We deliver parcels to outstations 50 km away by road vehicle, over poor tracks and with no runway at either end. We want a delivery drone that takes off and lands vertically and cruises on a fixed wing.

1. Carry one standard carton, 250 × 170 × 105 mm and up to 4 kg. One person loads it without tools.
2. Fly 50 km out, land, change parcels and fly back, with no fuel or mains power at the far end. Cruise at 80 km/h or more.
3. Allow up to one minute for each vertical take-off and each landing, fully laden.
4. Weigh no more than 25 kg at take-off, which is the limit of our operating permit.
5. Stand ready within 4 m span, 3 m length and 0.9 m height.
6. Come apart with hand tools to travel in a van, with no piece longer than 1.7 m.
7. Withstand three times its weight, both in flight and in a level landing on firm, unmade ground.
8. Land under control if forward thrust fails.
9. Let a person switch it off, switch on the controls alone, or arm it, while standing clear of every rotor.
10. Work in light rain, and stand in full summer sun between flights.
11. We need 60 a year. Price matters, but this is a middle-priced working aircraft and not a throwaway.

The maker is a general light-engineering firm. It and its suppliers cast, forge, machine, weld and form metal, mould, form and print plastics, work wood, and build electronics. It does not laminate fibre and does not wish to start.

**Design reasoning**

The permit asks for 25 kg. With 4 kg of parcel and about 2.5 kg of fuel, that leaves 18.5 kg for the empty aircraft, and I take that as the budget. Without fibre laminate I don't expect to keep to it. My tally of pieces comes to about 21 kg, with about 1 kg of cable on top. I therefore size the structure for 28.7 kg, or 281 N, and come back to the excess at the end.

**Why two kinds of drive**

A plain multirotor would hover the whole way. The lift rail draws about 120 A at 44.4 V, or 5.3 kW. A flight of 100 km at 25 m/s takes 1.1 h and so 5.9 kWh. At 159 Wh/kg that is 37 kg of battery.

A wing changes the sum. With an assumed lift-to-drag ratio of 8, drag is 35 N. At 25 m/s and 60% propeller efficiency that needs 1.5 kW. Batteries for it would still weigh about 10 kg. A 60 cm³ petrol twin with its ignition weighs 2.2 kg and gives 3.5 kW, so petrol cruises and batteries lift. A starter-generator on the crank charges the lift packs at 5 A. The 33 minutes of cruise to the outstation return about 2.8 Ah, more than the 2 Ah of a minute's take-off. Landing and leaving there then take 4 of the packs' 10 Ah, without mains.

Tilting the lift rotors would save the separate propeller, but would put a pivot and its actuator into each lift load path. I keep four fixed rotors, which stop and park along the booms in cruise. The price is their drag, and weak yaw in hover, since only the difference in motor torque turns the aircraft. Whether it holds against wind must be worked out; if not, the motors must be canted.

**Keeping three sets of blades apart**

The rotors stand on two booms 1,100 mm apart, 1,366 mm from front to rear. Their midpoint, 1,030 mm behind the nose, is where the centre of gravity belongs. The parcel's middle lies 160 mm ahead of it, so unloading shifts the balance aft by 4 × 160 / 24.7 = 26 mm. The tank sits just behind the parcel.

An engine in the nose would put its propeller where people load and arm the aircraft. It goes behind the pod instead, between the booms. Seen from above, the pusher's tip is √(280² + 263²) − 280 = 104 mm from the rear rotor's circle. A single tail boom would cross the propeller, so the two booms run on to an inverted-U tail.

Each Ø560 rotor gives 107 N at 3.3 N m. Four give 428 N, or 1.5 times the weight. Laden hover takes 3.3 × 70 / 107 = 2.2 N m a motor, against 1.8 N m continuous. Whether they stand that for the minute allowed depends on the windings' temperature rise, which has yet to be worked out. Two 5 Ah packs at 120 A last five minutes to empty, and about four in use.

**Wing, booms and legs**

The wing has 1.0 m² of area. At 25 m/s it needs a lift coefficient of 281 / (0.5 × 1.225 × 625) = 0.73, against about 1.2 at the stall, which then comes at 25 × √(0.73 / 1.2) = 19.5 m/s.

A Ø28 × 1.4 tube of 7075-T6 is the main spar, with a Ø25 tube doubling its middle 440 mm. At 3 g, with lift spread by area, the worst place is where the doubler ends: 352 N × 675 mm = 238 N m. Over 741 mm³ that is 321 MPa, against a yield of about 500. Each outer panel slides in on a Ø25 × 1.4 joiner, which sees 221 MPa at the joint. Two dowels stop the panel turning, and one screw holds it on.

The spar can't hold an aerofoil, so 0.6 mm ASA skins are bonded to routed foam cores. Injection tools for skins a metre long would never pay at 60 a year. Forming tools need only one face, and each skin ends near the chord plane so that it draws out.

The pod is two formed ASA halves, 1.5 mm thick. The belly's 3° V is also its draft. Plywood frames and floors stiffen it, and four M6 bolts hang it from the wing through two 7075 rails. Winglets, fins, motor pods and boom sockets are smaller curved shapes. They are sintered in nylon, which needs no tools. The control surfaces all share one drawn ASA profile.

The booms are Ø40 × 0.8. A rotor at full thrust bends the front one by 107 N × 544 mm = 58 N m, or 61 MPa, and lifts its end about 4 mm. A Ø30 tube of the same wall would lift 10 mm, so stiffness sets the diameter. The front and rear lengths of each boom slide into a slit sleeve in the wing, where a collar with one M4 pinches each of them.

The legs are two bows of 5 × 44 mm 7075-T6 plate. The rear one governs, because the balance lies nearer to it. Each rear foot takes 316 N at 3 g. With 183 mm to the edge of the shoe and a section modulus of 183 mm³, that gives 316 MPa. If the screws take none of that moment, the section through their holes, with 33 of the 44 mm left, sees 421 MPa. The front bow is bent to 40 mm inside radius, so its outer face stretches 5 / 85 = 5.9%. The grain must run along the leg.

**Heat, fuel and control**

The firewall is 6 mm plywood faced with 0.3 mm stainless steel. The mufflers reach 260 °C and end only 23 mm behind it, and the petrol tank lies just ahead of the wood. A Ø48 × 0.5 stainless disc therefore shields the firewall from each muffler, with 8 mm of air ahead of it and 14.5 mm behind. Two M3 screws hold it on stainless spacers, and it goes on before the engine, which hides them. Their lock nuts have nylon rings, so the temperature of both wood and nuts must be measured. The engine stands on 53 mm aluminium standoffs, whose silicone mounts bolt through the firewall.

Six equal servos with 24 mm arms and horns drive surfaces and throttle at 1:1. The elevator asks most. At 30 m/s, with a hinge coefficient of 0.5, it needs 551 Pa × 1.0 × 0.055² m³ × 0.5 = 0.83 N m. The servo is rated at 1.5 N m.

Each lift pack has its own fuse and plug. Cables to the lift motors and control surfaces run under the floor, rise behind the cargo bay, and pass through wing and booms. Keyed connectors mate as the wing, panels and booms go home. A key switch under the nose has three positions, off, on and armed, and is reached from ahead of the rotors.

**Building and loading**

Frames and floors are bonded into a skeleton, and the pod halves close over it. Legs, tank, rails and boards follow, then the centre wing, engine and fairings. Booms go in before the outer panels, because the panels' dowels cross them. The tail bolts on as one unit. Packs, rotors and hatch come last.

Two quarter-turn latches free the hatch. The carton is lowered level ahead of the rear latch, pushed aft under the wing and strapped. It has only a few millimetres to spare on the way in, so a bulging carton will catch. The opening must grow before release: how far do your cartons bulge?

**Against the brief**

1. Parcel: size met for a true carton of 250 × 170 × 105 mm, with the tight entry above: about 176 mm between the sills, and 110 mm under the wing frame. Hand latches and hook-and-loop straps need no tools: met. The 4 kg is missed within the permit until the excess under point 4 is settled.
2. Range and speed: to be tested. With charging, cruise takes about 1.8 kW. At 0.7 kg/kWh, 3.5 litres should then last about 2 h, or 180 km at 90 km/h.
3. One minute of laden hover: to be tested, since the motors run above their continuous torque.
4. Take-off mass: missed. I expect about 28.7 kg against 25, so within the permit 25 − 22.2 − 2.5 leaves only 0.3 kg for the parcel. Before release, the structure must lose 3.7 kg; if it can't, will you seek a permit for 28.7 kg? The model still has the overweight structure.
5. Size: met, at 3.45 m span, 2.60 m length and 0.79 m height with the elevator fully up, against 4, 3 and 0.9 m.
6. Van: met. The longest piece is the pod with engine and centre wing, at 1.47 m against 1.7 m. Hex keys and a spanner undo the joints. An outer panel is 1.39 m.
7. Three times its weight: to be tested. Spar, joiner and bows stay below yield on paper, but the bonded joints and the nylon gear blocks with their inserts are unproven, and their strength must be worked out first.
8. Cruise drive stopped: the lift packs are independent of the engine, so it glides and lands on its rotors. To be tested.
9. Switching: met. From ahead of the nose the hand reaches back 165 mm, and stays √(521² + 182²) − 280 = 272 mm from the nearest rotor's circle.
10. Rain and sun: to be tested. The hatch has a gasket, the firewall is painted, and each elevator half has 2.5 mm to grow. The other plywood is still bare in the model and must be varnished.
11. Sixty a year: the processes suit it. Price: not costed, which must be done before release.

design.py (build123d, millimetres) builds the pieces and their assembly, and ends with product, the parts list, where each made piece names the folder of its shop programs. Its other words: bodies: what moves as one, the first standing still; joins: how the copies of a body hold; joints: a tree, each at 0 in the pose drawn; stops: copies that meet at the end of a range; loops: pins that close a linkage; cables: drawn only; order: each copy with the way it comes from, and how far; show: about six seconds of the product at work; carries: the load of its use; yearly: how many are made in a year; spec: the ratings, loads, sizes and flows of such a product; drives: what moves each axis; tools: tool points with their payload; balances: it walks, flies, swims or balances. Part 1 of 5:

FILE: design.py
"""Hybrid VTOL delivery drone: four lift rotors on twin booms, a petrol pusher and an inverted-U tail.

x runs to port, y aft from the nose, z up from the floor.
"""
import math
from bisect import bisect
from functools import cache

from build123d import *


SIDES = (1, -1)  # port, starboard
BOND, RIM_GAP = 0.1, 0.08  # glue line; half of that between two shells' rims

POD = [  # y, half width, crown, chine, keel
    (0, 0, 288, 288, 288), (15, 15, 313, 282, 267), (60, 33, 345, 273, 245), (150, 68, 381, 270, 231),
    (300, 114, 433, 271, 229), (450, 134, 470, 272, 235), (650, 137, 488, 281, 247), (850, 132, 488, 294, 258),
    (1050, 126, 487, 303, 267), (1180, 120, 485, 307, 272), (1300, 111, 476, 313, 279)]
POD_FULLNESS, BELLY_FULLNESS = 2.8, 3.5  # 2 is an ellipse
DEADRISE = 3  # the belly's V, which is also its draft
POD_WALL, FAIRING_WALL = 1.5, 1.2
NOSE_Y, POD_END, POD_RUN_OUT = 12, 1262, 1400  # the surface runs on past the trimmed end
PITOT_Z = 287
HATCH_Y, HATCH_END, HATCH_CORNER = 128, 864, 7
SEAM = [(220, 381), (320, 404), (440, 430), (565, 444), (700, 449), (HATCH_END, 449)]
SEAM_START_Z, SEAM_GAP = 373, 0.4
FAIRING_SPLIT, FAIRING_LAP = 1040, 12  # two prints
LATCH_Y, LATCH_D, LATCH_DEPTH = (156, 825), 22, 6  # the keepers lie so far under the crown
LATCH_FLANGE_D, LATCH_WING = 24.4, (2.4, 16, 9)  # the hatch is lifted by the latches' wings
SILL_LAP, SILL_LEDGE, SILL_T, SILL_Y = 7, 5, 1.1, (125.2, 300, 580, 859.9)  # under the pod's edge and the hatch's; five prints
GASKET, GASKET_GAP = (4, 2), 1.4  # its section when free, and its height under the latched hatch
GASKET_SEAT = POD_WALL + GASKET_GAP
KEEL_STRAP, KEEL_STRAP_Y = (24, 0.8), ((130, 429), (475, 720), (720, 960), (960, 1199))  # it laps the halves' seam
FILLER_AT, PORT_D, PANEL_NUT = (1110, 350), 20, (24, 3)  # filler and arming switch have M20 x 1 bushes
RANGEFINDER_AT, RANGEFINDER_D = (33, 385), 12
KEY_AT = (29, 165)  # to starboard under the nose, where it is reached from ahead of the rotors
STATIC_AT, STATIC_D = (203, 304), 6  # a flush port on each side
INLETS, INLET_D, OUTLETS, OUTLET_D = ((55, 290), (55, 316)), 16, ((55, 925), (55, 960)), 22  # cooling air leaves ahead of the tank
DRAIN, DRAIN_D, VENT_AT, HOSE = (18, 1012), 5, (56, 1013), 6  # spilt fuel and the tank's vent leave through the belly

# ---- Pod structure
PLY, FRAME_PLY, FIREWALL_PLY, SHIELD_T = 3, 4, 6, 0.3
FRAME_Y = (260, 426, 580, 860, 1000)  # front faces
FRAME_DEPTH, NOSE_FRAME_Y, NOSE_FRAME_T = 14, 120, 5
FIREWALL_T = FIREWALL_PLY + SHIELD_T
FIREWALL_Y = POD_END - FIREWALL_T
BAY_FRAME_TOP = 398  # the parcel passes above it
HATCH_RIB_Y = (400, 680)
FLOOR_Z, FLOOR_HALF, FLOOR_START = 296, 100, 196
FLOOR_TOP = FLOOR_Z + PLY
DUCT_Z, DUCT = 283.5, (116, 15)  # cable way under the floor
CARGO_TAB_X, TANK_TAB_X, TAB = 80, 50, 22
RAIL_X, RAIL_TOP, RAIL = 40, 424, (12, 10)
RAIL_Y, DOUBLER, DOUBLER_LAND = FRAME_Y[3], (44, 18, 2), 2  # a rail's ends lie in metal doublers on wing frame and firewall
RAIL_Z = RAIL_TOP - RAIL[1] / 2
WING_BOLT_Y, WING_BOLT_SEAT = (900, 1116), 438
FAIRING_SCREWS = ((34, 466), (34, 456))  # x and z, front and rear
TANK, TANK_Y, TANK_R, TANK_WALL = (182, 204, 107), 1028, 18, 2.2  # 3.5 litres
TANK_PAD, TANK_PAD_X, TANK_PAD_Z = (24, 60, 20), (41, 62), 350  # two ahead of the tank and two behind it
BUNG_Y, BUNG_D = 1196, 25
PACK, PACK_Y = (65, 175, 58), 316
PACK_SOCKET_Y, PACK_NOSE, PACK_PLUG = 474, (30, 12, 12), (36, 16, 14)
POLE_PITCH, SOLDER_CUP = 16, 1
STRAP, PACK_STRAP_Y, CARGO_STRAP_X, TANK_STRAP_Y = (20, 1.2), (350, 450), 40, (1055, 1160)
PARCEL, CARGO_Y = (170, 250, 105), 870  # it is lowered level ahead of the rear latch, pushed aft under the wing, and strapped lengthwise
ROOT_PLUG, ROOT_PLUG_Z, CARRIER_Z = (60, 20), (380, 400), 427  # the wing's connector: its socket's foot and mouth, and the plug's top

LEG_T, LEG_W, ANKLE_W, LEG_SPLAY, ANKLE_Z = 5, 44, 30, 8, 8
LEG_BEND_R = 8 * LEG_T  # the front bow's knees and keel, as tight as 7075-T6 bends across its grain
FRONT_LEG = dict(y=452, z=231, rise=DEADRISE, flat=180, bends=[(LEG_BEND_R, 85)])  # bends: inner radius, angle
REAR_LEG = dict(y=1222, z=269, rise=0, flat=85, bends=[(100, 52), (330, 30)])
LEG_LAND, LEG_CENTRE_R = 6, LEG_BEND_R
LEG_BOLTS = [(s * 45, t * 11) for s in SIDES for t in SIDES]
GEAR_HALF, BLOCK_HALF, GEAR_BLOCK_H = 62, 80, 23
FOOT = (20, 110, 18)

# ---- Wing. Its own frame has y = 0 at the main spar and z = 0 in the chord plane
BOOM_X, BOOM_Z, SPAR_Y = 550, 445, 1045
INCIDENCE, SPAR_LIFT = 2.5, 5.5
SOCKET_HALF, TIP_X = 45, 1620
CENTRE_END, PANEL_X = BOOM_X - SOCKET_HALF, BOOM_X + SOCKET_HALF
PLANFORM = [(105, -177, 201), (CENTRE_END, -120, 201), (PANEL_X, -120, 201), (TIP_X, -60, 163)]  # x, leading and trailing edge
WING_THICK, WING_CAMBER = 0.125, 0.022
SKIN, NOSE_SKIN = 0.6, 0.45  # bonded all over to a foam core, and drawn thinner round the nose
SKIN_INSET = SKIN + BOND  # for all that is bonded inside the skins
EDGE, EDGE_RIM = 2.4, 0.8  # blunt trailing edges, and the width of a skin's rim there
WINGLET = [  # x, z, cant, leading edge, chord
    (TIP_X, 0, 0, -60, 223), (1650, 0.5, 4, -56, 218), (1678, 4, 16, -42, 203), (1699, 13, 34, -8, 168),
    (1713, 28, 50, 50, 111), (1722, 46, 58, 112, 52)]
WING = Pos(0, SPAR_Y, BOOM_Z) * Rot(-INCIDENCE, 0, 0) * Pos(0, 0, -SPAR_LIFT)
ROOT_RIB_X, ROOT_RIB_T, SOCKET_RIB_X = 49, 2, CENTRE_END - PLY
PANEL_RIB_X, HINGE_RIB_X, WINGLET_SPIGOT = (PANEL_X, 680), (945, 1552), 10
CORE_WALL, CORE_WEB, CORE_SADDLE, CORE_R = 2, 3, 10, 3  # a core's lining, its webs, the web that seats the spar, and its corners
CORE_WEB_Y, CORE_END, CORE_START = (-62, 60), 150, 0.035  # an upper core starts at this share of the chord
FRONT_DOWEL_Y, REAR_DOWEL_Y, FRONT_DUCT_Y, REAR_DUCT_Y, DUCT_D = 960, 1140, 1012, 1085, 22
MAIN_SPAR, REAR_SPAR, JOINER, TIP_SPAR, FRONT_DOWEL = (28, 1.4), (12, 0.9), (25, 1.4), (22, 0.8), (8, 1)  # diameter, wall
REAR_DOWEL_D = 10
DOWEL_TAPERS, JOINER_NOSE = ((0.7, 4), (2, 6)), (17, 12, 10)  # lead-ins: depth and length; tip, cone and spigot
JOINER_X, TIP_SPAR_X, DOUBLER_HALF = (PANEL_X - 250, 1158), (1070, 1408), 220
FRONT_DOWEL_X, REAR_DOWEL_X = (CENTRE_END + 1, 686), (470, 686)
LOCK_X, LOCK_SEAT = 34, 13  # the panel's lock screw, from the boom's axis
POST, POST_FOOT_D = (18, 26), 14
POST_SLEEVE = (10, 1.7)  # it keeps a wing bolt from crushing its post
SPAR_HUB, SPAR_HUB_R, SPAR_LEAD_IN = (32, 16), 0.5, 0.5  # a flanged collar passes each root rib's twist into the main spar
SPAR_FLANGE, SPAR_FLANGE_AHEAD, SPAR_FLANGE_R, SPAR_FLANGE_HOLE = (77, 34, 3), 20, 11, 26  # its flange lies round the rib's rear grommet

BOOM, SLEEVE = (40, 0.8), (42.4, 1.1)
SOCKET_Y, SOCKET_D, SOCKET_SPLIT = (891, 1285), 48, 1068
COLLAR_W, COLLAR_EAR, COLLAR_SCREW_R, SLIT = 10, (28, 30), 25, (3, 25)  # a collar pinches each slit mouth of the sleeve on its boom, with an M4 at 1 N m
BOOM_FACE_Y, BOOM_LEAD_IN, KEY_PIN = (985, 1120), 2, (3, 6)  # where the booms' plugs meet their sockets
SOCKET_BLEND = [(891, 24), (902, 25), (914, 30), (926, 39), (950, 42), (1020, 38), (1120, 32), (1200, 29), (1245, 25.5), (1285, 24)]  # y, half width
ROTOR_Y = (347, 1713)
MOUNT_D, MOUNT_HALF, MOUNT_GAP, MOUNT_TOP, MOUNT_BOTTOM = 45, 45, 41, 11, -12
SPIGOT_D, SPIGOT_BORE, SPIGOT_L, PASSAGE_D = 38.3, 34, 30, 13
POCKET, POCKET_NECK, POCKET_R, POCKET_ROOF = (34, 50), (20, 78), 4, 7
PHASE_PLUG, PHASE_Y, PHASE_WELL, SUPPLY_SLOT, SUPPLY_Y = (16, 13), -18, (9, 9, 3), (12, 14), 10  # the motor plugs into its controller
PIN_Y, PIN_D = MOUNT_HALF + SPIGOT_L / 2, 4
PLATE_SCREWS = [(s * 14.5, t * 33) for s in SIDES for t in SIDES]
PLATE_T, SHELL_WALL, SHELL_SCREW_X = 2, 1.2, 39
FRONT_BOOM_Y, MIDDLE_BOOM_Y = (ROTOR_Y[0] + MOUNT_HALF, BOOM_FACE_Y[0] - BOOM_LEAD_IN), (BOOM_FACE_Y[1] + BOOM_LEAD_IN, ROTOR_Y[1] - MOUNT_HALF)
TAIL_BOOM_Y, TAIL_BOLT_Y = (ROTOR_Y[1] + MOUNT_HALF, 2318), 2275
BOLT_SLEEVE = (6, 0.9)  # it keeps the tail bolt from crushing the boom
FRONT_NACELLE = [  # y, half width, deck, crease, keel
    (-80, 3, 17.5, 16, 13), (-76, 12, 20, 15, 2), (-65, 26, 23.5, 15, -14), (-44, 40, 25, 15, -25), (0, 50, 25, 15, -28),
    (40, 44, 26, 13, -27), (75, 31, 25, 7, -25), (102, 23, 23, 0, -23)]
REAR_NACELLE = [(-90, 23, 23, 0, -23), (-65, 31, 25, 7, -25), (-36, 44, 26, 14, -27), *FRONT_NACELLE[4:6], (78, 31, 25, 7, -25), (105, 23, 23, 0, -23)]
MOTOR_D, MOTOR_H, MOTOR_PCD, HUB_PCD, PILOT_D = 78, 27, 30, 20, 10
CONTROLLER = (26, 45, 12)
ROTOR_ANGLES = (120, 109, 56, 79)  # front port, front starboard, rear port, rear starboard
HUB_D, HUB_H, CAP_T, PILOT_BORE = 30, 9, 2, 10.1
LIFT_BLADE = [  # radius, chord, pitch angle, thickness, height of the chord's middle
    (8, 20, 0, 3.4, 3.5), (19, 21, 0, 3.4, 3.5), (42, 37, 10, 3.4, 4), (80, 52, 18, 3.4, 3.2), (140, 48, 15.5, 3, 3.2),
    (220, 34, 11, 2.2, 3.3), (265, 21, 9, 1.4, 3.5), (280, 9, 8.5, 0.6, 3.8)]  # 107 N for 3.3 N m
LIFT_EDGE = 0.5

# ---- Tail
FIN_LE, FIN_TE, FIN_SWEEP, RUDDER_SWEEP = 2218, 2500, 35, 18  # at the boom's axis
FIN_Z, FIN_THICK = (473, 720), (0.097, 0.118)
VENTRAL_Z, VENTRAL_LE, VENTRAL_TE = 325, 2348, 2533
FIN_SLEEVE_Y, FIN_SLEEVE_END, FIN_WALL = 2208, 2450, 1.2
FIN_DRAIN_Y, FIN_DRAIN_D = VENTRAL_LE + 60, 4  # rain that gets into a fin leaves through the sole of its root
CORNER_R, TAIL_LE, TAIL_CHORD, TAIL_THICK = 45, 2430, 172, 0.12
TAIL_Z, TAIL_HALF = FIN_Z[1] + CORNER_R, BOOM_X - CORNER_R
FIN_PINS, FIN_DUCT_Y = ((2290, 2360), (2440, 2500)), (2408, 2470)  # at its foot and top
FIN_PIN_HOLE = 6.5  # room for glue, and for the spread of the printed pins
TAIL_SPAR, TAIL_SPAR_Y, TAIL_DUCT_Y, TAIL_SOCKET_D = (10, 1), 20, 60, 30
TAIL_WALL, TAIL_SPIGOT, TAIL_SPAR_RUN = 0.8, 30, 12  # how far a corner enters the tailplane, and the spar a corner

# ---- Control surfaces and their linkages
FLAP_CHORD, FLAP_R, FLAP_WALL, FLAP_GAP, HINGE_D = 55, 7.25, 0.8, 1, 4
SKIN_STOP, WEB_STOP = 4, 9  # skin and web end so far ahead of the hinge
AILERON_X, AILERON_HORN_X, AILERON_LIFT = (HINGE_RIB_X[0] + PLY, HINGE_RIB_X[1]), 975, 3.4
AILERON_SPANS, HINGE_SLOT = 3, (6, 4.5)  # two hinges between the ribs; their slots' width, and the centre of the round end
RUDDER_HORN_Z, ELEVATOR_GAP = 502, 5
ELEVATOR_END_GAP = 2.5  # room for each half to grow in the sun
ARM, ARM_T, SHORT_LINK, LONG_LINK, LINK_SHANK, BALL_L = 24, 3, 52, 105, 18, 6
SERVO, SERVO_OFFSET, SERVO_HOLES, SERVO_DECK, SERVO_LUG = (40, 20, 26), 10, (48, 10), 7, (10.5, 13)
LID, LID_X, LID_T, LID_SCREWS = (46, 74), 15, 1.6, (36, 65)
LID_SEAT = SERVO[1] / 2 + 0.2
THROTTLE_IDLE, THROTTLE_TRAVEL = 125, 75

# ---- Engine. Its own frame lies on the propeller flange
FLANGE_Y, THRUST_Z, ENGINE_PITCH = 1440, 405, 70
STANDOFF = (12, 53)  # diameter, length
ISOLATOR, ISOLATOR_NECK, SNUBBER = (20, 5), 14, (22, 1.2)  # the mounts are bolted through the firewall, away from the mufflers
BACK_PLATE = POD_END + STANDOFF[1] + ISOLATOR[1] - FLANGE_Y
HEAT_SHIELD, SHIELD_GAP, SHIELD_SPACER = (48, 0.5), 8, (6, 1)  # a disc between each muffler and the firewall, with air on both sides
SHIELD_HOLES = ((-10, -14), (10, -14))  # from the muffler's axis, where there is plywood ahead
CYLINDER_Y, MUFFLER_X, MUFFLER_Z, STACK_Y, STACK_TOP = -75, 64, 55, -81, 130
THROTTLE_AT, FUEL_NIPPLE = (20, -105, 45), (-17, -119, 52)
PUSHER_ANGLE, PUSHER_HUB, PUSHER_PCD, PUSHER_WASHER_T = 10.5, (46, 20), 29, 3
PUSHER_BLADE = [  # radius, chord, pitch angle, thickness, edge
    (24, 46, 0, 0, 20), (30, 45.4, 0.5, 0.2, 19.2), (55, 37, 11, 4, 8.5), (85, 39, 21, 6, 2), (140, 44, 17, 5, 1.6),
    (210, 36, 12, 3.4, 1.6), (255, 24, 10, 2, 1.6), (270, 12, 9, 1, 1.6)]
IGNITION, IGNITION_Z = (60, 22, 36), 325
ENGINE_DUCT, FUEL_DUCT, LOOM_X, GROMMET_D = (96, 318), (23, 417), 108, 14

# ---- Electronics
BOARD_T, BOARD_R, BOARD_LIFT = 1.6, 3, 9
POWER_BOARD, POWER_BOARD_Y, POWER_HOLES = (124, 70), 541, (112, 58)
BATTERY_PADS, BATTERY_PAD_Y = {"+": (28, 14), "-": (-14, -28)}, -25  # for the port and the starboard pack
MOTOR_PADS = {"+": (8, 20, 32, 44), "-": (-8, -20, -32, -44)}
MOTOR_PAD_Y, SENSE_AT, CHARGER_AT, GATE_AT = 24, (55, 6), (54, -14), (-55, -17)
COVER_H, COVER_WALL, COVER_FOOT = 19.5, 1, 1.5
SERVO_BOARD, SERVO_BOARD_Y, SERVO_BOARD_HOLES = (90, 74), 250, (80, 64)
OUTPUTS = ("starboard front motor", "starboard rear motor", "starboard rudder", "starboard aileron", "elevator",
           "port aileron", "port rudder", "port rear motor", "port front motor", "throttle")
OUTPUT_PITCH, OUTPUT_Y = 7, 29
SERVO_PLUGS = {"supply": (39, -20), "starter": (39, -3), "sense": (39, 8.5), "sensors": (39, 18.5), "servo pack": (-39, -20), "avionics pack": (-39, -3),
               "ignition": (-39, 7), "key": (-39.5, 18.5), "autopilot": (0, -30)}
SHELF, SHELF_Y, SHELF_Z, DAMPER, DAMPER_PITCH = (112, 92), 262, 345, (10, 8), (104, 44)
SIGNAL_SLOT_Y = 302
AUTOPILOT, RECEIVER, RADIO, BACKUP, POWER_UNIT = (44, 80, 22), (24, 24, 10), (22, 42, 12), (34, 104, 16), (36, 100, 28)
AIRSPEED = (24, 14, 10)
COOLER, COOLER_FINS, COOLER_FIN_T = (30, 46, 20), 10, 1  # the power unit's own cooler
FAN, FAN_BORE, FAN_HUB, FAN_STRUT = (30, 30, 10), 28, 14, 2
BACKUP_AT, POWER_UNIT_AT = (-91, 500), (91, 500)


def sin(a):
    return math.sin(math.radians(a))


def cos(a):
    return math.cos(math.radians(a))


def tan(a):
    return math.tan(math.radians(a))


def steps(a, b, count):
    return [a + (b - a) * k / count for k in range(count + 1)]


def through(rows, x):
    """A table's values at x, on a smooth curve that never overshoots its rows."""
    k = min(max(bisect([r[0] for r in rows], x) - 1, 0), len(rows) - 2)
    rate = lambda i: [(b - a) / (rows[i + 1][0] - rows[i][0]) for a, b in zip(rows[i][1:], rows[i + 1][1:])]
    slope = lambda i: rate(0) if i == 0 else rate(i - 1) if i == len(rows) - 1 else [2 * p * q / (p + q) if p * q > 0 else 0 for p, q in zip(rate(i - 1), rate(i))]
    h = rows[k + 1][0] - rows[k][0]
    t = (x - rows[k][0]) / h
    return [(1 + 2 * t) * (1 - t) ** 2 * a + t * (1 - t) ** 2 * h * p + t * t * (3 - 2 * t) * b + t * t * (t - 1) * h * q
            for a, b, p, q in zip(rows[k][1:], rows[k + 1][1:], slope(k), slope(k + 1))]


def root(f, a, b):
    """Where f changes its sign between a and b."""
    rising = f(b) > f(a)
    for _ in range(24):
        m = (a + b) / 2
        a, b = (a, m) if (f(m) > 0) == rising else (m, b)
    return m


def curve(points):
    return Edge.make_spline([Vector(p) for p in points], parameters=steps(0, 1, len(points) - 1))


def closed(*runs):
    """A wire round these curves and points, with straight lines across the gaps."""
    ends = [(r @ 0, r @ 1) if isinstance(r, Edge) else (Vector(r), Vector(r)) for r in runs]
    gaps = [Edge.make_line(a[1], b[0]) for a, b in zip(ends, ends[1:] + ends[:1]) if (a[1] - b[0]).length > 1e-5]
    return Wire([r for r in runs if isinstance(r, Edge)] + gaps)


def block(x, y, z):
    """A box between two values on each axis."""
    return Solid.make_box(*(abs(b - a) for a, b in (x, y, z)), Plane((min(x), min(y), min(z))))


def rod(d, a, b):
    """A cylinder from point to point."""
    way = Vector(b) - Vector(a)
    return Solid.make_cylinder(d / 2, way.length, Plane(a, z_dir=way))


def frame_at(origin, z, x=None):
    return Location(Plane(origin, x_dir=x, z_dir=z))


def both(x, z):
    return [(s * x, z) for s in SIDES]


def bolt_circle(pcd):
    return [(pcd / 2 * cos(a), pcd / 2 * sin(a)) for a in (45, 135, 225, 315)]


def grid(pitch, centre=(0, 0)):
    return [(centre[0] + s * pitch[0] / 2, centre[1] + t * pitch[1] / 2) for s in SIDES for t in SIDES]


def full(angle, n):
    """A point on the unit superellipse."""
    c, s = cos(angle), sin(angle)
    r = (abs(c) ** n + abs(s) ** n) ** (-1 / n)
    return c * r, s * r


UP = (Align.CENTER, Align.CENTER, Align.MIN)
DOWN = (Align.CENTER, Align.CENTER, Align.MAX)
CUT = Mode.SUBTRACT


# ================================================================ The pod's surface
@cache
def pod_row(y):
    return through([(r[0] ** 0.5, *r[1:]) for r in POD], y ** 0.5)


def pod_outside(y, u):
    """u runs from the keel (-1) over the chine (0) to the crown (1)."""
    half, crown, chine, keel = pod_row(y)
    if math.copysign(1, u) > 0:
        c, s = full(90 * u, POD_FULLNESS)
        return half * c * (1 - 0.04 * s), y, chine + (crown - chine) * s * (1 - 0.03 * c)
    c, s = full(-90 * u, BELLY_FULLNESS)
    deep = chine - keel
    return (half - 0.45 * min(deep, half) * s) * c, y, chine - (deep - tan(DEADRISE) * min(half, 4 * deep) * c) * s


def pod_point(y, u, inset=0):
    """The point at station y on the surface that lies inset inside the pod's."""
    def moved(v):
        p = pod_outside(v, u)
        a = [m - n for m, n in zip(pod_outside(v, u + math.copysign(1e-5, u)), p)]
        b = [m - n for m, n in zip(pod_outside(v + 0.01, u), p)]
        normal = (a[1] * b[2] - a[2] * b[1], a[2] * b[0] - a[0] * b[2], a[0] * b[1] - a[1] * b[0])
        return [m + n * math.copysign(1, u) * inset / math.hypot(*normal) for m, n in zip(p, normal)]

    v = y
    for _ in range(5 * bool(inset)):
        v += y - moved(v)[1]
    x, _, z = moved(v)
    return (x if abs(u) < 1 else 0), y, z


def pod_side(y, inset=0):
    """Two rows of points: keel to chine, and chine to crown."""
    low = [pod_point(y, -u, inset) for u in steps(1.0, 0.0, 12)]
    high = [pod_point(y, u, inset) for u in steps(0.0, 1.0, 12)]
    low[-1] = high[0] = (high[0][0] - 0.02 * inset, y, (low[-1][2] + high[0][2]) / 2)
    return low, high


def across(points):
    """The same points on the other side, in the order that carries on round."""
    return [(-p[0], *p[1:]) for p in points[::-1]]


def pod_width(y, z, inset):
    return pod_point(y, root(lambda u: pod_point(y, u, inset)[2] - z, -0.999, 0.999), inset)[0]


def belly_z(x, y, inset):
    return pod_point(y, root(lambda u: pod_point(y, u, inset)[0] - abs(x), -1, -0.01), inset)[2]


def pod_stations(y0, y1, count):
    return [s * s for s in steps(y0 ** 0.5, y1 ** 0.5, count)]


def pod_solid(y0, y1, inset=0, count=3):
    sides = [pod_side(y, inset) for y in pod_stations(y0, y1, count)]
    return Solid.make_loft([closed(curve(low), curve(high), curve(across(high)), curve(across(low))) for low, high in sides])


def arch(y, inset):
    side = [pod_point(y, u, inset) for u in steps(0.04, 0.96, 12)]
    return side + across(side)


def pod_top(y0, y1, outer, inner=None, count=14):
    """The pod's back between two insets; solid if there is no inner one."""
    return Solid.make_loft([closed(curve(arch(y, outer)), *([] if inner is None else [curve(arch(y, inner)[::-1])])) for y in pod_stations(y0, y1, count)])


# ================================================================ Aerofoils
def foil_point(u, le, chord, thick, camber=0, inset=0):
    """u runs from the trailing edge below (-1) round the nose (0) to the trailing edge above (1)."""
    def outside(v):
        t = v * v
        half = 5 * thick * chord * (0.2969 * abs(v) - 0.126 * t - 0.3516 * t ** 2 + 0.2843 * t ** 3 - 0.1036 * t ** 4) + EDGE / 2 * t
        return le + chord * t, 4 * camber * chord * t * (1 - t) * (1.2 - 0.4 * t) + math.copysign(half, v)

    (y, z), (y0, z0), (y1, z1) = outside(u), outside(u - 1e-6), outside(u + 1e-6)
    step = math.hypot(y1 - y0, z1 - z0)
    return y + inset * (z1 - z0) / step, z - inset * (y1 - y0) / step


def foil_side(foil, side, inset=0, end=None, count=16):
    """Points from the nose to the trailing edge, or to y = end."""
    last = side if end is None else root(lambda u: foil_point(u, *foil, inset)[0] - end, 0.1 * side, side)
    points = [foil_point(u, *foil, inset) for u in steps(0, last, count)]
    return points if end is None else points[:-1] + [(end, points[-1][1])]


def foil_wire(foil, inset=0, end=None):
    if inset and end is None:
        end = foil[0] + foil[1] - 8 - 8 * inset
    return closed(curve(foil_side(foil, -1, inset, end)[:0:-1] + foil_side(foil, 1, inset, end)))


def foil_z(foil, y, side, inset=0):
    return foil_side(foil, side, inset, y, 1)[-1][1]


def skin_wire(foil, side):
    """The section of one skin, whose rim lies in the chord plane."""
    te = foil[0] + foil[1]
    nose, inner = [foil_side(foil, side, wall, te - EDGE_RIM, 24) for wall in (NOSE_SKIN, SKIN)]
    return closed(curve(foil_side(foil, side, 0, None, 24)), (te, 0), (te - EDGE_RIM, 0), curve((nose[:7] + inner[7:])[::-1]))


def wing_foil(x):
    x = max(abs(x), PLANFORM[0][0])
    k = min(bisect([r[0] for r in PLANFORM], x), len(PLANFORM) - 1)
    (x0, le0, te0), (x1, le1, te1) = PLANFORM[k - 1:k + 1]
    t = (x - x0) / (x1 - x0)
    le, te = le0 + (le1 - le0) * t, te0 + (te1 - te0) * t
    return le, te - le, WING_THICK, WING_CAMBER


def in_wing(y, z=BOOM_Z):
    """A place in the aircraft, in the wing's frame."""
    p = (WING.inverse() * Pos(0, y, z)).position
    return p.Y, p.Z


def root_line(side, gap):
    """The wing root's upper or lower surface in the aircraft's frame, gap away from it."""
    return [tuple((WING * Pos(0, y, z)).position)[1:] for y, z in foil_side(wing_foil(0), side, -gap)]


def fin_foil(z):
    le, te = FIN_LE + (z - BOOM_Z) * tan(FIN_SWEEP), FIN_TE + (z - BOOM_Z) * tan(RUDDER_SWEEP)
    return le, te - le, FIN_THICK[0] + (FIN_THICK[1] - FIN_THICK[0]) * (z - FIN_Z[0]) / (FIN_Z[1] - FIN_Z[0]), 0


def ventral_foil(z):
    t = (BOOM_Z - z) / (BOOM_Z - VENTRAL_Z)
    le, te = FIN_LE + (VENTRAL_LE - FIN_LE) * t, FIN_TE + (VENTRAL_TE - FIN_TE) * t
    return le, te - le, fin_foil(BOOM_Z)[2] - 0.025 * t, 0


def level(z):
    """The plane of a fin's section."""
    return Plane((0, 0, z), x_dir=(0, 1, 0), z_dir=(0, 0, 1))


TAIL_FOIL = (0, TAIL_CHORD, TAIL_THICK, 0)  # the tailplane's own frame lies on its leading edge
TAILPLANE = Pos(0, TAIL_LE, TAIL_Z)
ELEVATOR_Y = TAIL_CHORD - FLAP_CHORD
AILERON_SKEW = math.degrees(math.atan((PLANFORM[2][2] - PLANFORM[3][2]) / (TIP_X - PANEL_X)))
AILERON_DROOP = math.degrees(math.atan(AILERON_LIFT / FLAP_CHORD))


def aileron_y(x):
    return sum(wing_foil(x)[:2]) - FLAP_CHORD / cos(AILERON_SKEW)


def rudder_y(z):
    return sum(fin_foil(z)[:2]) - FLAP_CHORD / cos(RUDDER_SWEEP)


class Linkage:
    """A servo, a pushrod and a horn that form a parallelogram.

    Its frame lies on the hinge in the horn's plane: x along the hinge, y aft, z away from the horn.
    hand: the side on which the servo lies; lift: its axis above the hinge; tilt and swing: its case and its arm about that axis.
    """

    def __init__(self, at, hand, travel, length=SHORT_LINK, lift=0, tilt=0, swing=0):
        self.at, self.hand, self.travel, self.length = at, hand, travel, length
        self.axis = frame_at(at.position, Plane(at).x_dir)
        self.shaft = at * Pos(0, -math.sqrt(length ** 2 - lift ** 2), lift)
        self.case = self.shaft * Rot(tilt, 0, 0) * frame_at((0, 0, 0), (-hand, 0, 0), (0, 1, 0))
        self.arm = self.shaft * Rot(swing, 0, 0) * frame_at((0, 0, 0), (-hand, 0, 0), (0, hand, 0))
        self.lid = self.shaft * Rot(tilt, 0, 0) * Pos(0, -SERVO_OFFSET, 0) * Rot(0, 0, 90 - 90 * hand)
        self.horn = at * Rot(swing, 0, 0)
        self.flap = self.horn * Rot(0, 90 - 90 * hand, 0)
        out = Plane(at).x_dir * -hand
        a, b = [(p * Rot(swing, 0, 0) * Pos(-hand * (ARM_T + BALL_L) / 2, 0, -ARM)).position for p in (self.shaft, at)]
        self.eyes = [frame_at(a, out, b - a), frame_at(b, out, a - b)]
        self.rod = frame_at(a + (b - a).normalized() * 10, a - b)


def hinge_frame(origin, aft, up):
    return frame_at(origin, up, Vector(aft).cross(Vector(up)))


def aileron_linkage(s):
    """In the wing's frame, with the servo's lid flush in the lower skin."""
    foil, y = wing_foil(AILERON_HORN_X + LID_X), aileron_y(AILERON_HORN_X)
    front, rear = [foil_z(foil, y - SHORT_LINK - SERVO_OFFSET + k * LID[1] / 2, -1) for k in (-1, 1)]
    tilt = math.degrees(math.atan((rear - front) / LID[1]))
    lift = (front + rear) / 2 - 0.3 + SERVO_OFFSET * sin(tilt) + LID_SEAT + LID_T - AILERON_LIFT
    at = hinge_frame((s * AILERON_HORN_X, y, AILERON_LIFT), (s * sin(AILERON_SKEW), cos(AILERON_SKEW), 0), (0, 0, 1))
    return Linkage(WING * at, s, (-20, 20), lift=lift, tilt=tilt, swing=-AILERON_DROOP)


def rudder_linkage(s):
    at = hinge_frame((s * BOOM_X, rudder_y(RUDDER_HORN_Z), RUDDER_HORN_Z), (0, cos(RUDDER_SWEEP), -sin(RUDDER_SWEEP)), (s, 0, 0))
    return Linkage(at, s, (-25, 25), LONG_LINK, lift=-1.2)


ENGINE = Pos(0, FLANGE_Y, THRUST_Z)
LINKAGES = {
    "port aileron": aileron_linkage(1),
    "starboard aileron": aileron_linkage(-1),
    "elevator": Linkage(TAILPLANE * Pos(0, ELEVATOR_Y, 0), 1, (-25, 25), lift=-2.5),
    "port rudder": rudder_linkage(1),
    "starboard rudder": rudder_linkage(-1),
    "throttle": Linkage(ENGINE * Pos(THROTTLE_AT), -1, (0, THROTTLE_TRAVEL), tilt=90, swing=THROTTLE_IDLE),
}
FLAPS = list(LINKAGES.values())[:5]
AILERON_LID = WING.inverse() * LINKAGES["port aileron"].lid
TAIL_LID = TAILPLANE.inverse() * LINKAGES["elevator"].lid
FIN_LID = Pos(-BOOM_X, 0, 0) * LINKAGES["port rudder"].lid


def latch_frame(y):
    """On the crown, square to it, with y toward the keeper."""
    a, b = Vector(pod_point(y - 1, 1.0)), Vector(pod_point(y + 1, 1.0))
    return frame_at((a + b) / 2, Vector(1, 0, 0).cross(b - a), (1 if y > HATCH_END / 2 else -1, 0, 0))


LATCHES = [latch_frame(y) for y in LATCH_Y]


# ================================================================ Pod shells
@cache
def seam():
    """The hatch's seam seen from the side, as y and z."""
    with BuildLine() as line:
        drop = Line((HATCH_Y, SEAM_START_Z + 20), (HATCH_Y, SEAM_START_Z))
        corner = JernArc(drop @ 1, drop % 1, HATCH_CORNER, 98)
        Spline(corner @ 1, *SEAM, tangents=(corner % 1, (1, 0)))
    return line.wire()


def seam_z(y):
    return (seam() @ root(lambda t: (seam() @ t).X - y, 0.02, 1)).Y


@cache
def pod_opening():
    """What is trimmed off each half for hatch, wing and firewall, as y and z."""
    saddle = root_line(-1, 1)
    corners = [saddle[-1], (POD_END, saddle[-1][1]), (POD_END, 200), (POD_RUN_OUT + 10, 200), (POD_RUN_OUT + 10, 520), (HATCH_Y, 520), (HATCH_Y, SEAM_START_Z + 20)]
    lines = [(SEAM[-1], (saddle[0][0], SEAM[-1][1])), ((saddle[0][0], SEAM[-1][1]), saddle[0]), *zip(corners, corners[1:])]
    return Face(Wire([*seam().edges(), curve(saddle), *(Edge.make_line(a, b) for a, b in lines)]))


def on_skin(y, u):
    """On the port side and square to it, with z outward and x aft."""
    p = Vector(pod_point(y, u))
    aft = Vector(pod_point(y + 0.5, u)) - Vector(pod_point(y - 0.5, u))
    return frame_at(p, aft.cross(Vector(pod_point(y, u + 0.001)) - p), aft)


def on_belly(x, y):
    return on_skin(y, root(lambda u: pod_point(y, u)[0] - x, -1, -0.01))


def to_starboard(at):
    flip = lambda v: (-v.X, v.Y, v.Z)
    return frame_at(flip(at.position), flip(Plane(at).z_dir), flip(Plane(at).x_dir))


FILLER = on_skin(FILLER_AT[0], root(lambda u: pod_point(FILLER_AT[0], u)[2] - FILLER_AT[1], 0.01, 0.99))
RANGEFINDER = on_belly(*RANGEFINDER_AT)
ARMING_SWITCH, TANK_VENT = [to_starboard(on_belly(*at)) for at in (KEY_AT, VENT_AT)]
STATIC_PORT = on_skin(STATIC_AT[0], root(lambda u: pod_point(STATIC_AT[0], u)[2] - STATIC_AT[1], 0.01, 0.99))
VENTS = [*[(on_belly(*at), d) for places, d in ((INLETS, INLET_D), (OUTLETS, OUTLET_D), ([DRAIN], DRAIN_D)) for at in places], (STATIC_PORT, STATIC_D + 2 * BOND)]


def leg_bolts(leg):
    """On the bow's underside, pointing down."""
    return [Pos(0, leg["y"], leg["z"]) * Rot(0, -math.copysign(leg["rise"], x), 0) * Pos(x, y, -LEG_T) * Rot(180, 0, 0) for x, y in LEG_BOLTS]


@cache
def pod_half():
    sections = []
    for y in pod_stations(NOSE_Y, POD_RUN_OUT, 48):
        (low, high), (inner_low, inner_high) = pod_side(y), pod_side(y, POD_WALL)
        sections.append(closed(curve(low), curve(high), curve(inner_high[::-1]), curve(inner_low[::-1])))
    with BuildPart() as half:
        add(Solid.make_loft(sections))
        split(bisect_by=Plane.YZ.offset(RIM_GAP), keep=Keep.TOP)
        extrude(Plane.YZ * pod_opening(), 150, both=True, mode=CUT)
        for at, d in VENTS:
            with Locations(at):
                Cylinder(d / 2, 10, mode=CUT)
        with Locations(*leg_bolts(FRONT_LEG), *leg_bolts(REAR_LEG)):
            Cylinder(2.75, 50, mode=CUT)
    return half.part


def make_port_pod_half():
    with BuildPart() as half:
        add(pod_half())
        for at, d in ((RANGEFINDER, RANGEFINDER_D), (FILLER, PORT_D)):
            with Locations(at):
                Cylinder(d / 2 + BOND, 10, mode=CUT)
    return half.part


def make_starboard_pod_half():
    with BuildPart() as half:
        add(pod_half().mirror(Plane.YZ))
        for at, d in ((ARMING_SWITCH, PORT_D), (TANK_VENT, HOSE)):
            with Locations(at):
                Cylinder(d / 2 + BOND, 10, mode=CUT)
    return half.part


def make_nose_tip():
    """A separate print with the pitot port."""
    low, high = pod_side(NOSE_Y - BOND, POD_WALL + 0.3)
    with BuildPart() as tip:
        add(pod_solid(0.4, NOSE_Y - BOND, count=5))
        extrude(Face(closed(curve(low), curve(high), curve(across(high)), curve(across(low)))), 6, dir=(0, 1, 0))
        add(rod(4, (0, NOSE_Y, PITOT_Z), (0, NOSE_Y + 16, PITOT_Z)))
        add(rod(2, (0, 0, PITOT_Z), (0, NOSE_Y + 16, PITOT_Z)), mode=CUT)
    return tip.part


@cache
def hatch_outline(grow=0):
    """Seen from above, as x and y; grow moves its front and sides outward."""
    front, rear = HATCH_Y + 2 * SEAM_GAP, HATCH_END - SEAM_GAP
    ys = [front + d for d in (0, 2, 5, 10, 18)] + steps(front + 32, rear, 18)
    side = [Vector(pod_width(y, seam_z(y), POD_WALL) - SEAM_GAP, y) for y in ys]
    edge = Edge.make_spline(side)
    side = [tuple(p + edge.tangent_at(p).cross(Vector(0, 0, grow))) for p in side]
    return Face(closed(Edge.make_spline([Vector(p) for p in side]), Edge.make_spline([Vector(p) for p in across(side)])))


def under_hatch(outer, inner):
    """The pod's back between two insets, along the hatch."""
    return pod_top(HATCH_Y - 28, HATCH_END + 60, outer, inner, 28)


def make_hatch():
    with BuildPart() as hatch:
        add(under_hatch(0, POD_WALL))
        extrude(hatch_outline(), 600, dir=(0, 0, 1), mode=Mode.INTERSECT)
        with Locations(*LATCHES):
            Cylinder(LATCH_D / 2 + BOND, 20, mode=CUT)
    return hatch.part


def make_latch_plate():
    with BuildPart() as plate:
        add(pod_top(LATCH_Y[0] - 30, LATCH_Y[0] + 30, -1.1, -BOND, 4))
        with BuildSketch(Plane(LATCHES[0])):
            SlotOverall(50, 30, rotation=90)
            Circle(LATCH_FLANGE_D / 2 + BOND, mode=CUT)
        extrude(amount=12, both=True, mode=Mode.INTERSECT)
    return plate.part


def hatch_rib(y):
    """An arch whose ears find the pod's sills."""
    foot, edge = seam_z(y) - 7, pod_width(y, seam_z(y), POD_WALL) - SEAM_GAP - SILL_LEDGE - 0.6
    with BuildPart() as rib:
        with BuildSketch():
            add(Face(closed(curve([(x, z) for x, _, z in arch(y, POD_WALL + BOND)]))))
            add(Face(closed(curve([(x, z) for x, _, z in arch(y, POD_WALL + 13)]))), mode=CUT)
            with Locations((0, foot)):
                Rectangle(2 * edge, 200, align=(Align.CENTER, Align.MIN), mode=Mode.INTERSECT)
        extrude(amount=PLY)
    return rib.part


def make_front_hatch_rib():
    return hatch_rib(HATCH_RIB_Y[0])


def make_rear_hatch_rib():
    return hatch_rib(HATCH_RIB_Y[1])


@cache
def sill():
    """Bonded under the edge of the opening. Its ledge carries the gasket and rises inward, so that rain runs off outside."""
    with BuildPart() as rebate:
        add(under_hatch(0, GASKET_SEAT))
        extrude(hatch_outline(SEAM_GAP), 600, dir=(0, 0, 1), mode=Mode.INTERSECT)
    with BuildPart() as ledge:
        add(under_hatch(POD_WALL + BOND, GASKET_SEAT + SILL_T))
        extrude(hatch_outline(SILL_LAP), 600, dir=(0, 0, 1), mode=Mode.INTERSECT)
        extrude(hatch_outline(-SILL_LEDGE), 600, dir=(0, 0, 1), mode=CUT)
        add(rebate.part, mode=CUT)
    return ledge.part


@cache
def sill_length(k):
    """The first goes round the hatch's tip; the others lie to port."""
    with BuildPart() as length:
        add(sill())
        add(block((0 if k else -150, 150), SILL_Y[k:k + 2], (FLOOR_Z, 500)), mode=Mode.INTERSECT)
    return length.part


def make_front_sill():
    return sill_length(0)


def make_port_middle_sill():
    return sill_length(1)


def make_starboard_middle_sill():
    return mirror(sill_length(1), Plane.YZ)


def make_port_rear_sill():
    return sill_length(2)


def make_starboard_rear_sill():
    return mirror(sill_length(2), Plane.YZ)


def make_hatch_gasket():
    """Foam tape on the sills, drawn at its free height."""
    with BuildPart() as gasket:
        add(under_hatch(GASKET_SEAT - GASKET[1], GASKET_SEAT))
        extrude(hatch_outline(-SEAM_GAP), 600, dir=(0, 0, 1), mode=Mode.INTERSECT)
        extrude(hatch_outline(-SEAM_GAP - GASKET[0]), 600, dir=(0, 0, 1), mode=CUT)
        split(bisect_by=Plane.XZ.offset(-FRAME_Y[3]), keep=Keep.TOP)
    return gasket.part


def make_frame_gasket():
    """The same tape across the wing frame."""
    inner, outer = [[(x, z) for x, _, z in arch(HATCH_END, inset)] for inset in (GASKET_SEAT, GASKET_SEAT - GASKET[1])]
    with BuildPart() as gasket:
        with BuildSketch():
            add(Face(closed(curve(inner), curve(outer[::-1]))))
            Rectangle(2 * (pod_width(HATCH_END, seam_z(HATCH_END), POD_WALL) - 2 * SEAM_GAP), 600, align=(Align.CENTER, Align.MIN), mode=Mode.INTERSECT)
        extrude(amount=HATCH_END - SEAM_GAP - FRAME_Y[3])
    return gasket.part


def keel_strap(y0, y1):
    def section(y):
        low, high = [[(x, y, belly_z(x, y, POD_WALL + BOND + t)) for x in steps(0, KEEL_STRAP[0] / 2, 3)] for t in (0, KEEL_STRAP[1])]
        return closed(curve(across(low)), curve(low), curve(high[::-1]), curve(across(high)[::-1]))

    with BuildPart() as strap:
        add(Solid.make_loft([section(y) for y in steps(y0, y1, 20)]))
    return strap.part


def make_nose_keel_strap():
    return keel_strap(*KEEL_STRAP_Y[0])


def make_pack_keel_strap():
    return keel_strap(*KEEL_STRAP_Y[1])


def make_bay_keel_strap():
    return keel_strap(*KEEL_STRAP_Y[2])


def make_tank_keel_strap():
    return keel_strap(*KEEL_STRAP_Y[3])


FAIRING_SEATS = (HATCH_END + 0.1, FIREWALL_Y)


@cache
def fairing():
    """The pod's back above the wing, with two screw blocks at each end."""
    back, sill = root_line(1, 0.3), root_line(-1, 1)[-1][1] + SEAM_GAP
    lip = SEAM[-1][1] + SEAM_GAP
    back = [p for p in back if p[0] > back[0][0] + 1]
    start = FAIRING_SEATS[0]
    side = Face(closed((start, 520), (start, lip), (back[0][0] - 1, lip), Edge.make_spline([Vector(p) for p in back]), (back[-1][0] + 0.3, back[-1][1]),
                       (back[-1][0] + 0.3, sill), (POD_END, sill), (POD_END, 520)))
    with BuildPart() as blocks:
        for (x, z), y, inward in zip(FAIRING_SCREWS, FAIRING_SEATS, SIDES):
            for s in SIDES:
                add(block((s * (x - 4.5), s * (x + 4.5)), (y, y + inward * 11), (z - 4.5, 500)))
                add(rod(4, (s * x, y, z), (s * x, y + inward * 8, z)), mode=CUT)  # M3 insert
        add(pod_top(start - 40, POD_RUN_OUT, FAIRING_WALL / 2), mode=Mode.INTERSECT)
    with BuildPart() as shell:
        add(pod_top(start - 40, POD_RUN_OUT, 0, FAIRING_WALL))
        extrude(Plane.YZ * side, 150, both=True, mode=Mode.INTERSECT)
        add(blocks.part)
    return shell.part


def make_wing_fairing():
    with BuildPart() as front:
        add(fairing())
        split(bisect_by=Plane.XZ.offset(-FAIRING_SPLIT), keep=Keep.TOP)
    return front.part


def make_engine_hump():
    """Its lip is bonded under the wing fairing."""
    under = FAIRING_WALL + BOND
    with BuildPart() as lip:
        add(pod_top(FAIRING_SPLIT - FAIRING_LAP, FAIRING_SPLIT + 5, under, under + FAIRING_WALL, 2))
        add(pod_top(FAIRING_SPLIT + 0.5, FAIRING_SPLIT + 4.5, FAIRING_WALL / 2, under + FAIRING_WALL / 2, 2))
        add(block((-58, 58), (FAIRING_SPLIT - 20, FAIRING_SPLIT + 20), (BOOM_Z, 500)), mode=Mode.INTERSECT)
    with BuildPart() as rear:
        add(fairing())
        split(bisect_by=Plane.XZ.offset(-FAIRING_SPLIT), keep=Keep.BOTTOM)
        add(lip.part)
    return rear.part


# ================================================================ Pod structure
def frame_outline(y, thickness):
    """The largest square-edged plate that fits the shell there, as x and z."""
    (low, high), (low1, high1) = [pod_side(v, POD_WALL + BOND) for v in (y, y + thickness)]
    low = [(min(a[0], b[0]), max(a[2], b[2])) for a, b in zip(low, low1)]
    high = [low[-1]] + [(min(a[0], b[0]), min(a[2], b[2])) for a, b in zip(high[1:], high1[1:])]
    return Face(closed(curve(low), curve(high), curve(across(high)), curve(across(low))))


def frame_window(y, top=600):
    inside = [(x, z) for x, _, z in arch(y, POD_WALL + FRAME_DEPTH)]
    with BuildSketch() as window:
        add(Face(closed(curve(inside), (inside[-1][0], 200), (inside[0][0], 200))))
        with Locations((0, FLOOR_Z)):
            Rectangle(300, top - FLOOR_Z, align=(Align.CENTER, Align.MIN), mode=Mode.INTERSECT)
    return window.sketch


def keel_notch(y):
    """Where a frame bridges the keel strap."""
    half = KEEL_STRAP[0] / 2 + 0.5
    top = [(x, max(belly_z(x, v, POD_WALL + 2 * BOND + KEEL_STRAP[1]) for v in (y, y + FRAME_PLY))) for x in (half, 0, -half)]
    return Face(closed(*top, (-half, 200), (half, 200)))


def open_frame(y, top=None):
    """A U under the sills, which carries the floor."""
    with BuildPart() as frame:
        with BuildSketch():
            add(frame_outline(y, FRAME_PLY))
            add([frame_window(y), keel_notch(y)], mode=CUT)
            with Locations((0, top or seam_z(y) - 2 * SILL_LAP - 2)):
                Rectangle(300, 200, align=(Align.CENTER, Align.MIN), mode=CUT)
            with Locations((0, DUCT_Z)):
                RectangleRounded(*DUCT, 4, mode=CUT)
            if pod_row(y)[3] < DUCT_Z - 43:
                with Locations((0, DUCT_Z - 22)):
                    SlotOverall(100, 14, mode=CUT)
        extrude(amount=FRAME_PLY)
    return frame.part


def make_avionics_frame():
    return open_frame(FRAME_Y[0])


def make_gear_frame():
    return open_frame(FRAME_Y[1])


def make_bay_frame():
    return open_frame(FRAME_Y[2], BAY_FRAME_TOP)


MORTISE = (RAIL[0] + 2 * BOND, RAIL[1] + 2 * BOND)  # the rails are bedded in it with epoxy over wax, so they have no play and still draw out


def make_wing_frame():
    """A ring ahead of the wing: it takes the rails, the fairing and the rear latch."""
    with BuildPart() as frame:
        with BuildSketch():
            add(frame_outline(FRAME_Y[3], FRAME_PLY))
            add([frame_window(FRAME_Y[3], RAIL_Z - 10), keel_notch(FRAME_Y[3])], mode=CUT)
            seat = [(x, z) for x, _, z in arch(HATCH_END, GASKET_SEAT)]
            add(Face(closed(curve(seat), (-150, seat[-1][1]), (-150, 520), (150, 520), (150, seat[0][1]))) & Pos(0, SEAM[-1][1] + 48) * Face.make_rect(300, 100), mode=CUT)
            with Locations((0, DUCT_Z)):
                RectangleRounded(*DUCT, 4, mode=CUT)
            with Locations(*both(CARGO_STRAP_X, FLOOR_Z)):
                Rectangle(STRAP_SLOT[1], STRAP_SLOT[0], mode=CUT)
            with Locations((0, 445)):
                SlotOverall(52, 22, mode=CUT)
            with Locations(*both(RAIL_X, RAIL_Z)):
                Rectangle(*MORTISE, mode=CUT)
            with Locations(*[(s * FAIRING_SCREWS[0][0], FAIRING_SCREWS[0][1]) for s in SIDES]):
                Circle(1.6, mode=CUT)
        extrude(amount=FRAME_PLY)
    return frame.part

def make_tank_frame():
    """The cargo bay's rear wall, notched for the rails."""
    with BuildPart() as frame:
        with BuildSketch():
            add(frame_outline(FRAME_Y[4], FRAME_PLY))
            add(keel_notch(FRAME_Y[4]), mode=CUT)
            with Locations((0, RAIL_TOP - 1)):
                Rectangle(300, 100, align=(Align.CENTER, Align.MIN), mode=CUT)
            with Locations(*[(s * RAIL_X, RAIL_Z) for s in SIDES]):
                Rectangle(RAIL[0] + 0.4, RAIL[1], mode=CUT)
            with Locations((0, DUCT_Z)):
                RectangleRounded(*DUCT, 4, mode=CUT)
            with Locations(*[(s * x, FLOOR_Z + PLY / 2) for s in SIDES for x in (CARGO_TAB_X, TANK_TAB_X)]):
                Rectangle(TAB + 0.2, PLY + 0.2, mode=CUT)
            with Locations(*both(78, 360)):
                RectangleRounded(40, 70, 15, mode=CUT)
            with Locations(*both(LOOM_X, ENGINE_DUCT[1])):
                Circle(GROMMET_D / 2, mode=CUT)
        extrude(amount=FRAME_PLY)
    return frame.part


THROTTLE_SCREWS = [(THROTTLE_AT[0] - 26, THRUST_Z + THROTTLE_AT[2] - SERVO_OFFSET + k * 12) for k in SIDES]
IGNITION_SCREWS = [(s * 20, IGNITION_Z) for s in SIDES]
SHIELD_SCREWS = [(s * (MUFFLER_X + x), THRUST_Z + MUFFLER_Z + z) for s in SIDES for x, z in SHIELD_HOLES]
GROMMETS = both(*ENGINE_DUCT) + both(*FUEL_DUCT)
ENGINE_BOLTS = grid((ENGINE_PITCH, ENGINE_PITCH), (0, THRUST_Z))


def firewall_face():
    with BuildSketch() as face:
        add(frame_outline(FIREWALL_Y, FIREWALL_T))
        for d, places in ((ISOLATOR_NECK, ENGINE_BOLTS), (4.5, both(RAIL_X, RAIL_Z) + IGNITION_SCREWS), (3.2, both(*FAIRING_SCREWS[1]) + THROTTLE_SCREWS + SHIELD_SCREWS), (GROMMET_D, GROMMETS)):
            with Locations(*places):
                Circle(d / 2, mode=CUT)
    return face.sketch


def make_firewall():
    with BuildPart() as wall:
        with BuildSketch():
            add(firewall_face())
            with Locations(*both(TANK_TAB_X, FLOOR_Z - 0.1)):
                Rectangle(TAB + 0.2, PLY + 1.5, align=(Align.CENTER, Align.MIN), mode=CUT)
        extrude(amount=FIREWALL_PLY)
    return wall.part


def make_fire_shield():
    """Stainless foil on the firewall's engine side."""
    with BuildPart() as shield:
        extrude(firewall_face(), SHIELD_T)
    return shield.part


def make_heat_shield():
    """It stands off the firewall, ahead of a muffler's end."""
    with BuildPart() as shield:
        with BuildSketch():
            Circle(HEAT_SHIELD[0] / 2)
            with Locations(*SHIELD_HOLES):
                Circle(1.7, mode=CUT)
        extrude(amount=HEAT_SHIELD[1])
    return shield.part


def make_shield_spacer():
    return tube(SHIELD_SPACER, SHIELD_GAP)


def make_rail_doubler():
    """It spreads a rail's load into the plywood; x runs outboard from the mortise."""
    with BuildPart() as doubler:
        with BuildSketch():
            with Locations((-MORTISE[0] / 2 - DOUBLER_LAND, 0)):
                RectangleRounded(*DOUBLER[:2], 2, align=(Align.MIN, Align.CENTER))
            Rectangle(*MORTISE, mode=CUT)
        extrude(amount=DOUBLER[2])
    return doubler.part


def make_tank_pad():
    with BuildPart() as pad:
        with BuildSketch():
            RectangleRounded(*TANK_PAD[:2], 3)
        extrude(amount=TANK_PAD[2] / 2, both=True)
    return pad.part


def make_nose_frame():
    """It carries the hatch's tip, and the front latch's receptacle in its tongue."""
    with BuildPart() as frame:
        with BuildSketch(Plane.XZ.offset(-NOSE_FRAME_Y)):
            with Locations((0, 305)):
                Rectangle(150, 170)
            with Locations((0, 294)):
                RectangleRounded(76, 92, 28, mode=CUT)
        extrude(amount=-NOSE_FRAME_T)
        add(pod_solid(NOSE_FRAME_Y - 4, NOSE_FRAME_Y + 8, POD_WALL + 0.15), mode=Mode.INTERSECT)
        add(keeper(LATCHES[0], NOSE_FRAME_Y + 1))
    return frame.part


def keeper(latch, y):
    """A tongue under a latch, which reaches to the frame at y."""
    with BuildPart() as tongue:
        with BuildSketch(Plane(latch).offset(-LATCH_DEPTH)):
            with Locations((0, 30)):
                SlotCenterToCenter(60, LATCH_D + 7, rotation=90)
            Circle(LATCH_D / 2 + BOND, mode=CUT)
        extrude(amount=-9)
        split(bisect_by=Plane((0, y, 0), z_dir=(0, latch.position.Y - y, 0)), keep=Keep.TOP)
    return tongue.part


def make_latch_keeper():
    y, top = FRAME_Y[3], LATCHES[1].position.Z - LATCH_DEPTH
    with BuildPart() as bracket:
        add([keeper(LATCHES[1], y), block((-24, 24), (y - 4, y), (top - 24, top - 0.5))])
    return bracket.part


def strap_slots(half, ys):
    return [(s * (half + STRAP[1] / 2), y) for s in SIDES for y in ys]


STRAP_SLOT = (3, STRAP[0] + 2)
PACK_HALF = PACK[0] + 1
PACK_X = PACK_HALF - PACK[0] / 2


def make_front_floor():
    with BuildPart() as floor:
        with BuildSketch():
            side = [(58, FLOOR_START), (80, FRAME_Y[0]), (FLOOR_HALF + 10, 420), (FLOOR_HALF + 10, FRAME_Y[2] + FRAME_PLY / 2)]
            Polygon(*side, *across(side), align=None)
            with Locations(*strap_slots(PACK_HALF, PACK_STRAP_Y)):
                Rectangle(*STRAP_SLOT, mode=CUT)
            with Locations((0, SIGNAL_SLOT_Y), (0, POWER_BOARD_Y + MOTOR_PAD_Y)):
                RectangleRounded(100, 16, 5, mode=CUT)
            with Locations(*both(*RANGEFINDER_AT)):
                Circle(22, mode=CUT)  # to lift the rangefinder out
        extrude(amount=PLY)
    return floor.part


def make_cargo_floor():
    with BuildPart() as floor:
        with BuildSketch():
            start = FRAME_Y[2] + FRAME_PLY / 2
            with Locations((0, start)):
                Rectangle(2 * FLOOR_HALF, FRAME_Y[4] - start, align=(Align.CENTER, Align.MIN))
            with Locations(*[(s * CARGO_TAB_X, FRAME_Y[4]) for s in SIDES]):
                Rectangle(TAB, 2 * FRAME_PLY)
            with Locations(*grid((2 * CARGO_STRAP_X, PARCEL[1] + STRAP[1]), (0, CARGO_Y))):
                Rectangle(*STRAP_SLOT[::-1], mode=CUT)
            with Locations((0, 675)):
                with GridLocations(60, 66, 3, 2):
                    Circle(22, mode=CUT)
        extrude(amount=PLY)
    return floor.part


def make_tank_floor():
    start = FRAME_Y[4] + FRAME_PLY
    with BuildPart() as floor:
        with BuildSketch():
            with Locations((0, (start + FIREWALL_Y) / 2)):
                Rectangle(TANK[0] + 16, FIREWALL_Y - start)
            with Locations(*[(s * TANK_TAB_X, y) for s in SIDES for y in (start, FIREWALL_Y)]):
                Rectangle(TAB, 2 * FRAME_PLY)
            with Locations((0, start)):
                RectangleRounded(72, 40, 4, mode=CUT)  # cable riser
            with Locations(*both(*VENT_AT)):
                Circle(HOSE / 2 + 1.5, mode=CUT)  # vent hose and throttle lead
            with Locations(*strap_slots(TANK[0] / 2, TANK_STRAP_Y)):
                Rectangle(*STRAP_SLOT, mode=CUT)
            with Locations((-40, 1108), (40, 1108)):
                Circle(22, mode=CUT)
        extrude(amount=PLY)
    return floor.part


def tapped(d, pitch, depth, at):
    """A blind thread that runs down -z from at, and the drilled hole beyond it."""
    return [at * rod(d, (0, 0, 0), (0, 0, -depth)), at * rod(round(d - pitch, 1), (0, 0, 0), (0, 0, -depth - 3 * pitch))]


RAIL_L = FIREWALL_Y - RAIL_Y
RAIL_THREAD = 13


def make_wing_rail():
    with BuildPart() as rail:
        Box(RAIL[0], RAIL_L, RAIL[1], align=(Align.CENTER, Align.MIN, Align.CENTER))
        with Locations(*[(0, y - RAIL_Y) for y in WING_BOLT_Y]):
            Hole(3)  # M6
        add(tapped(4, 0.7, RAIL_THREAD, frame_at((0, RAIL_L, 0), (0, 1, 0))), mode=CUT)
    return rail.part


def tank_body(inset=0):
    with BuildPart() as body:
        Box(*(v - 2 * inset for v in TANK))
        fillet(body.edges(), TANK_R - inset)
    return body.part


TANK_AT = Pos(0, TANK_Y + TANK[1] / 2, FLOOR_TOP + TANK[2] / 2)
BUNG_IN_TANK = (0, BUNG_Y - TANK_Y - TANK[1] / 2, TANK[2] / 2)


def make_fuel_tank():
    with BuildPart() as tank:
        add(tank_body())
        add(tank_body(TANK_WALL), mode=CUT)
        with Locations(BUNG_IN_TANK):
            Hole(BUNG_D / 2, 10)
    return tank.part


# ================================================================ Legs
def leg_path(leg):
    """One side of a bow, along the middle of the plate: its bends, and the last straight's start, length and end."""
    a = leg["rise"]
    p = Vector(0, leg["z"]) + Vector(cos(a), sin(a)) * leg["flat"] + Vector(sin(a), -cos(a)) * LEG_T / 2
    arcs = []
    for k, (radius, angle) in enumerate(leg["bends"]):
        p += Vector(cos(a), sin(a)) * (LEG_LAND if k else 0)
        centre = p + Vector(sin(a), -cos(a)) * (radius + LEG_T / 2)
        arcs.append((centre, radius, a, a - angle))
        a -= angle
        p = centre - Vector(sin(a), -cos(a)) * (radius + LEG_T / 2)
    shin = (p.Y - ANKLE_Z) / cos(LEG_SPLAY)
    return arcs, p, shin, p + Vector(cos(a), sin(a)) * shin
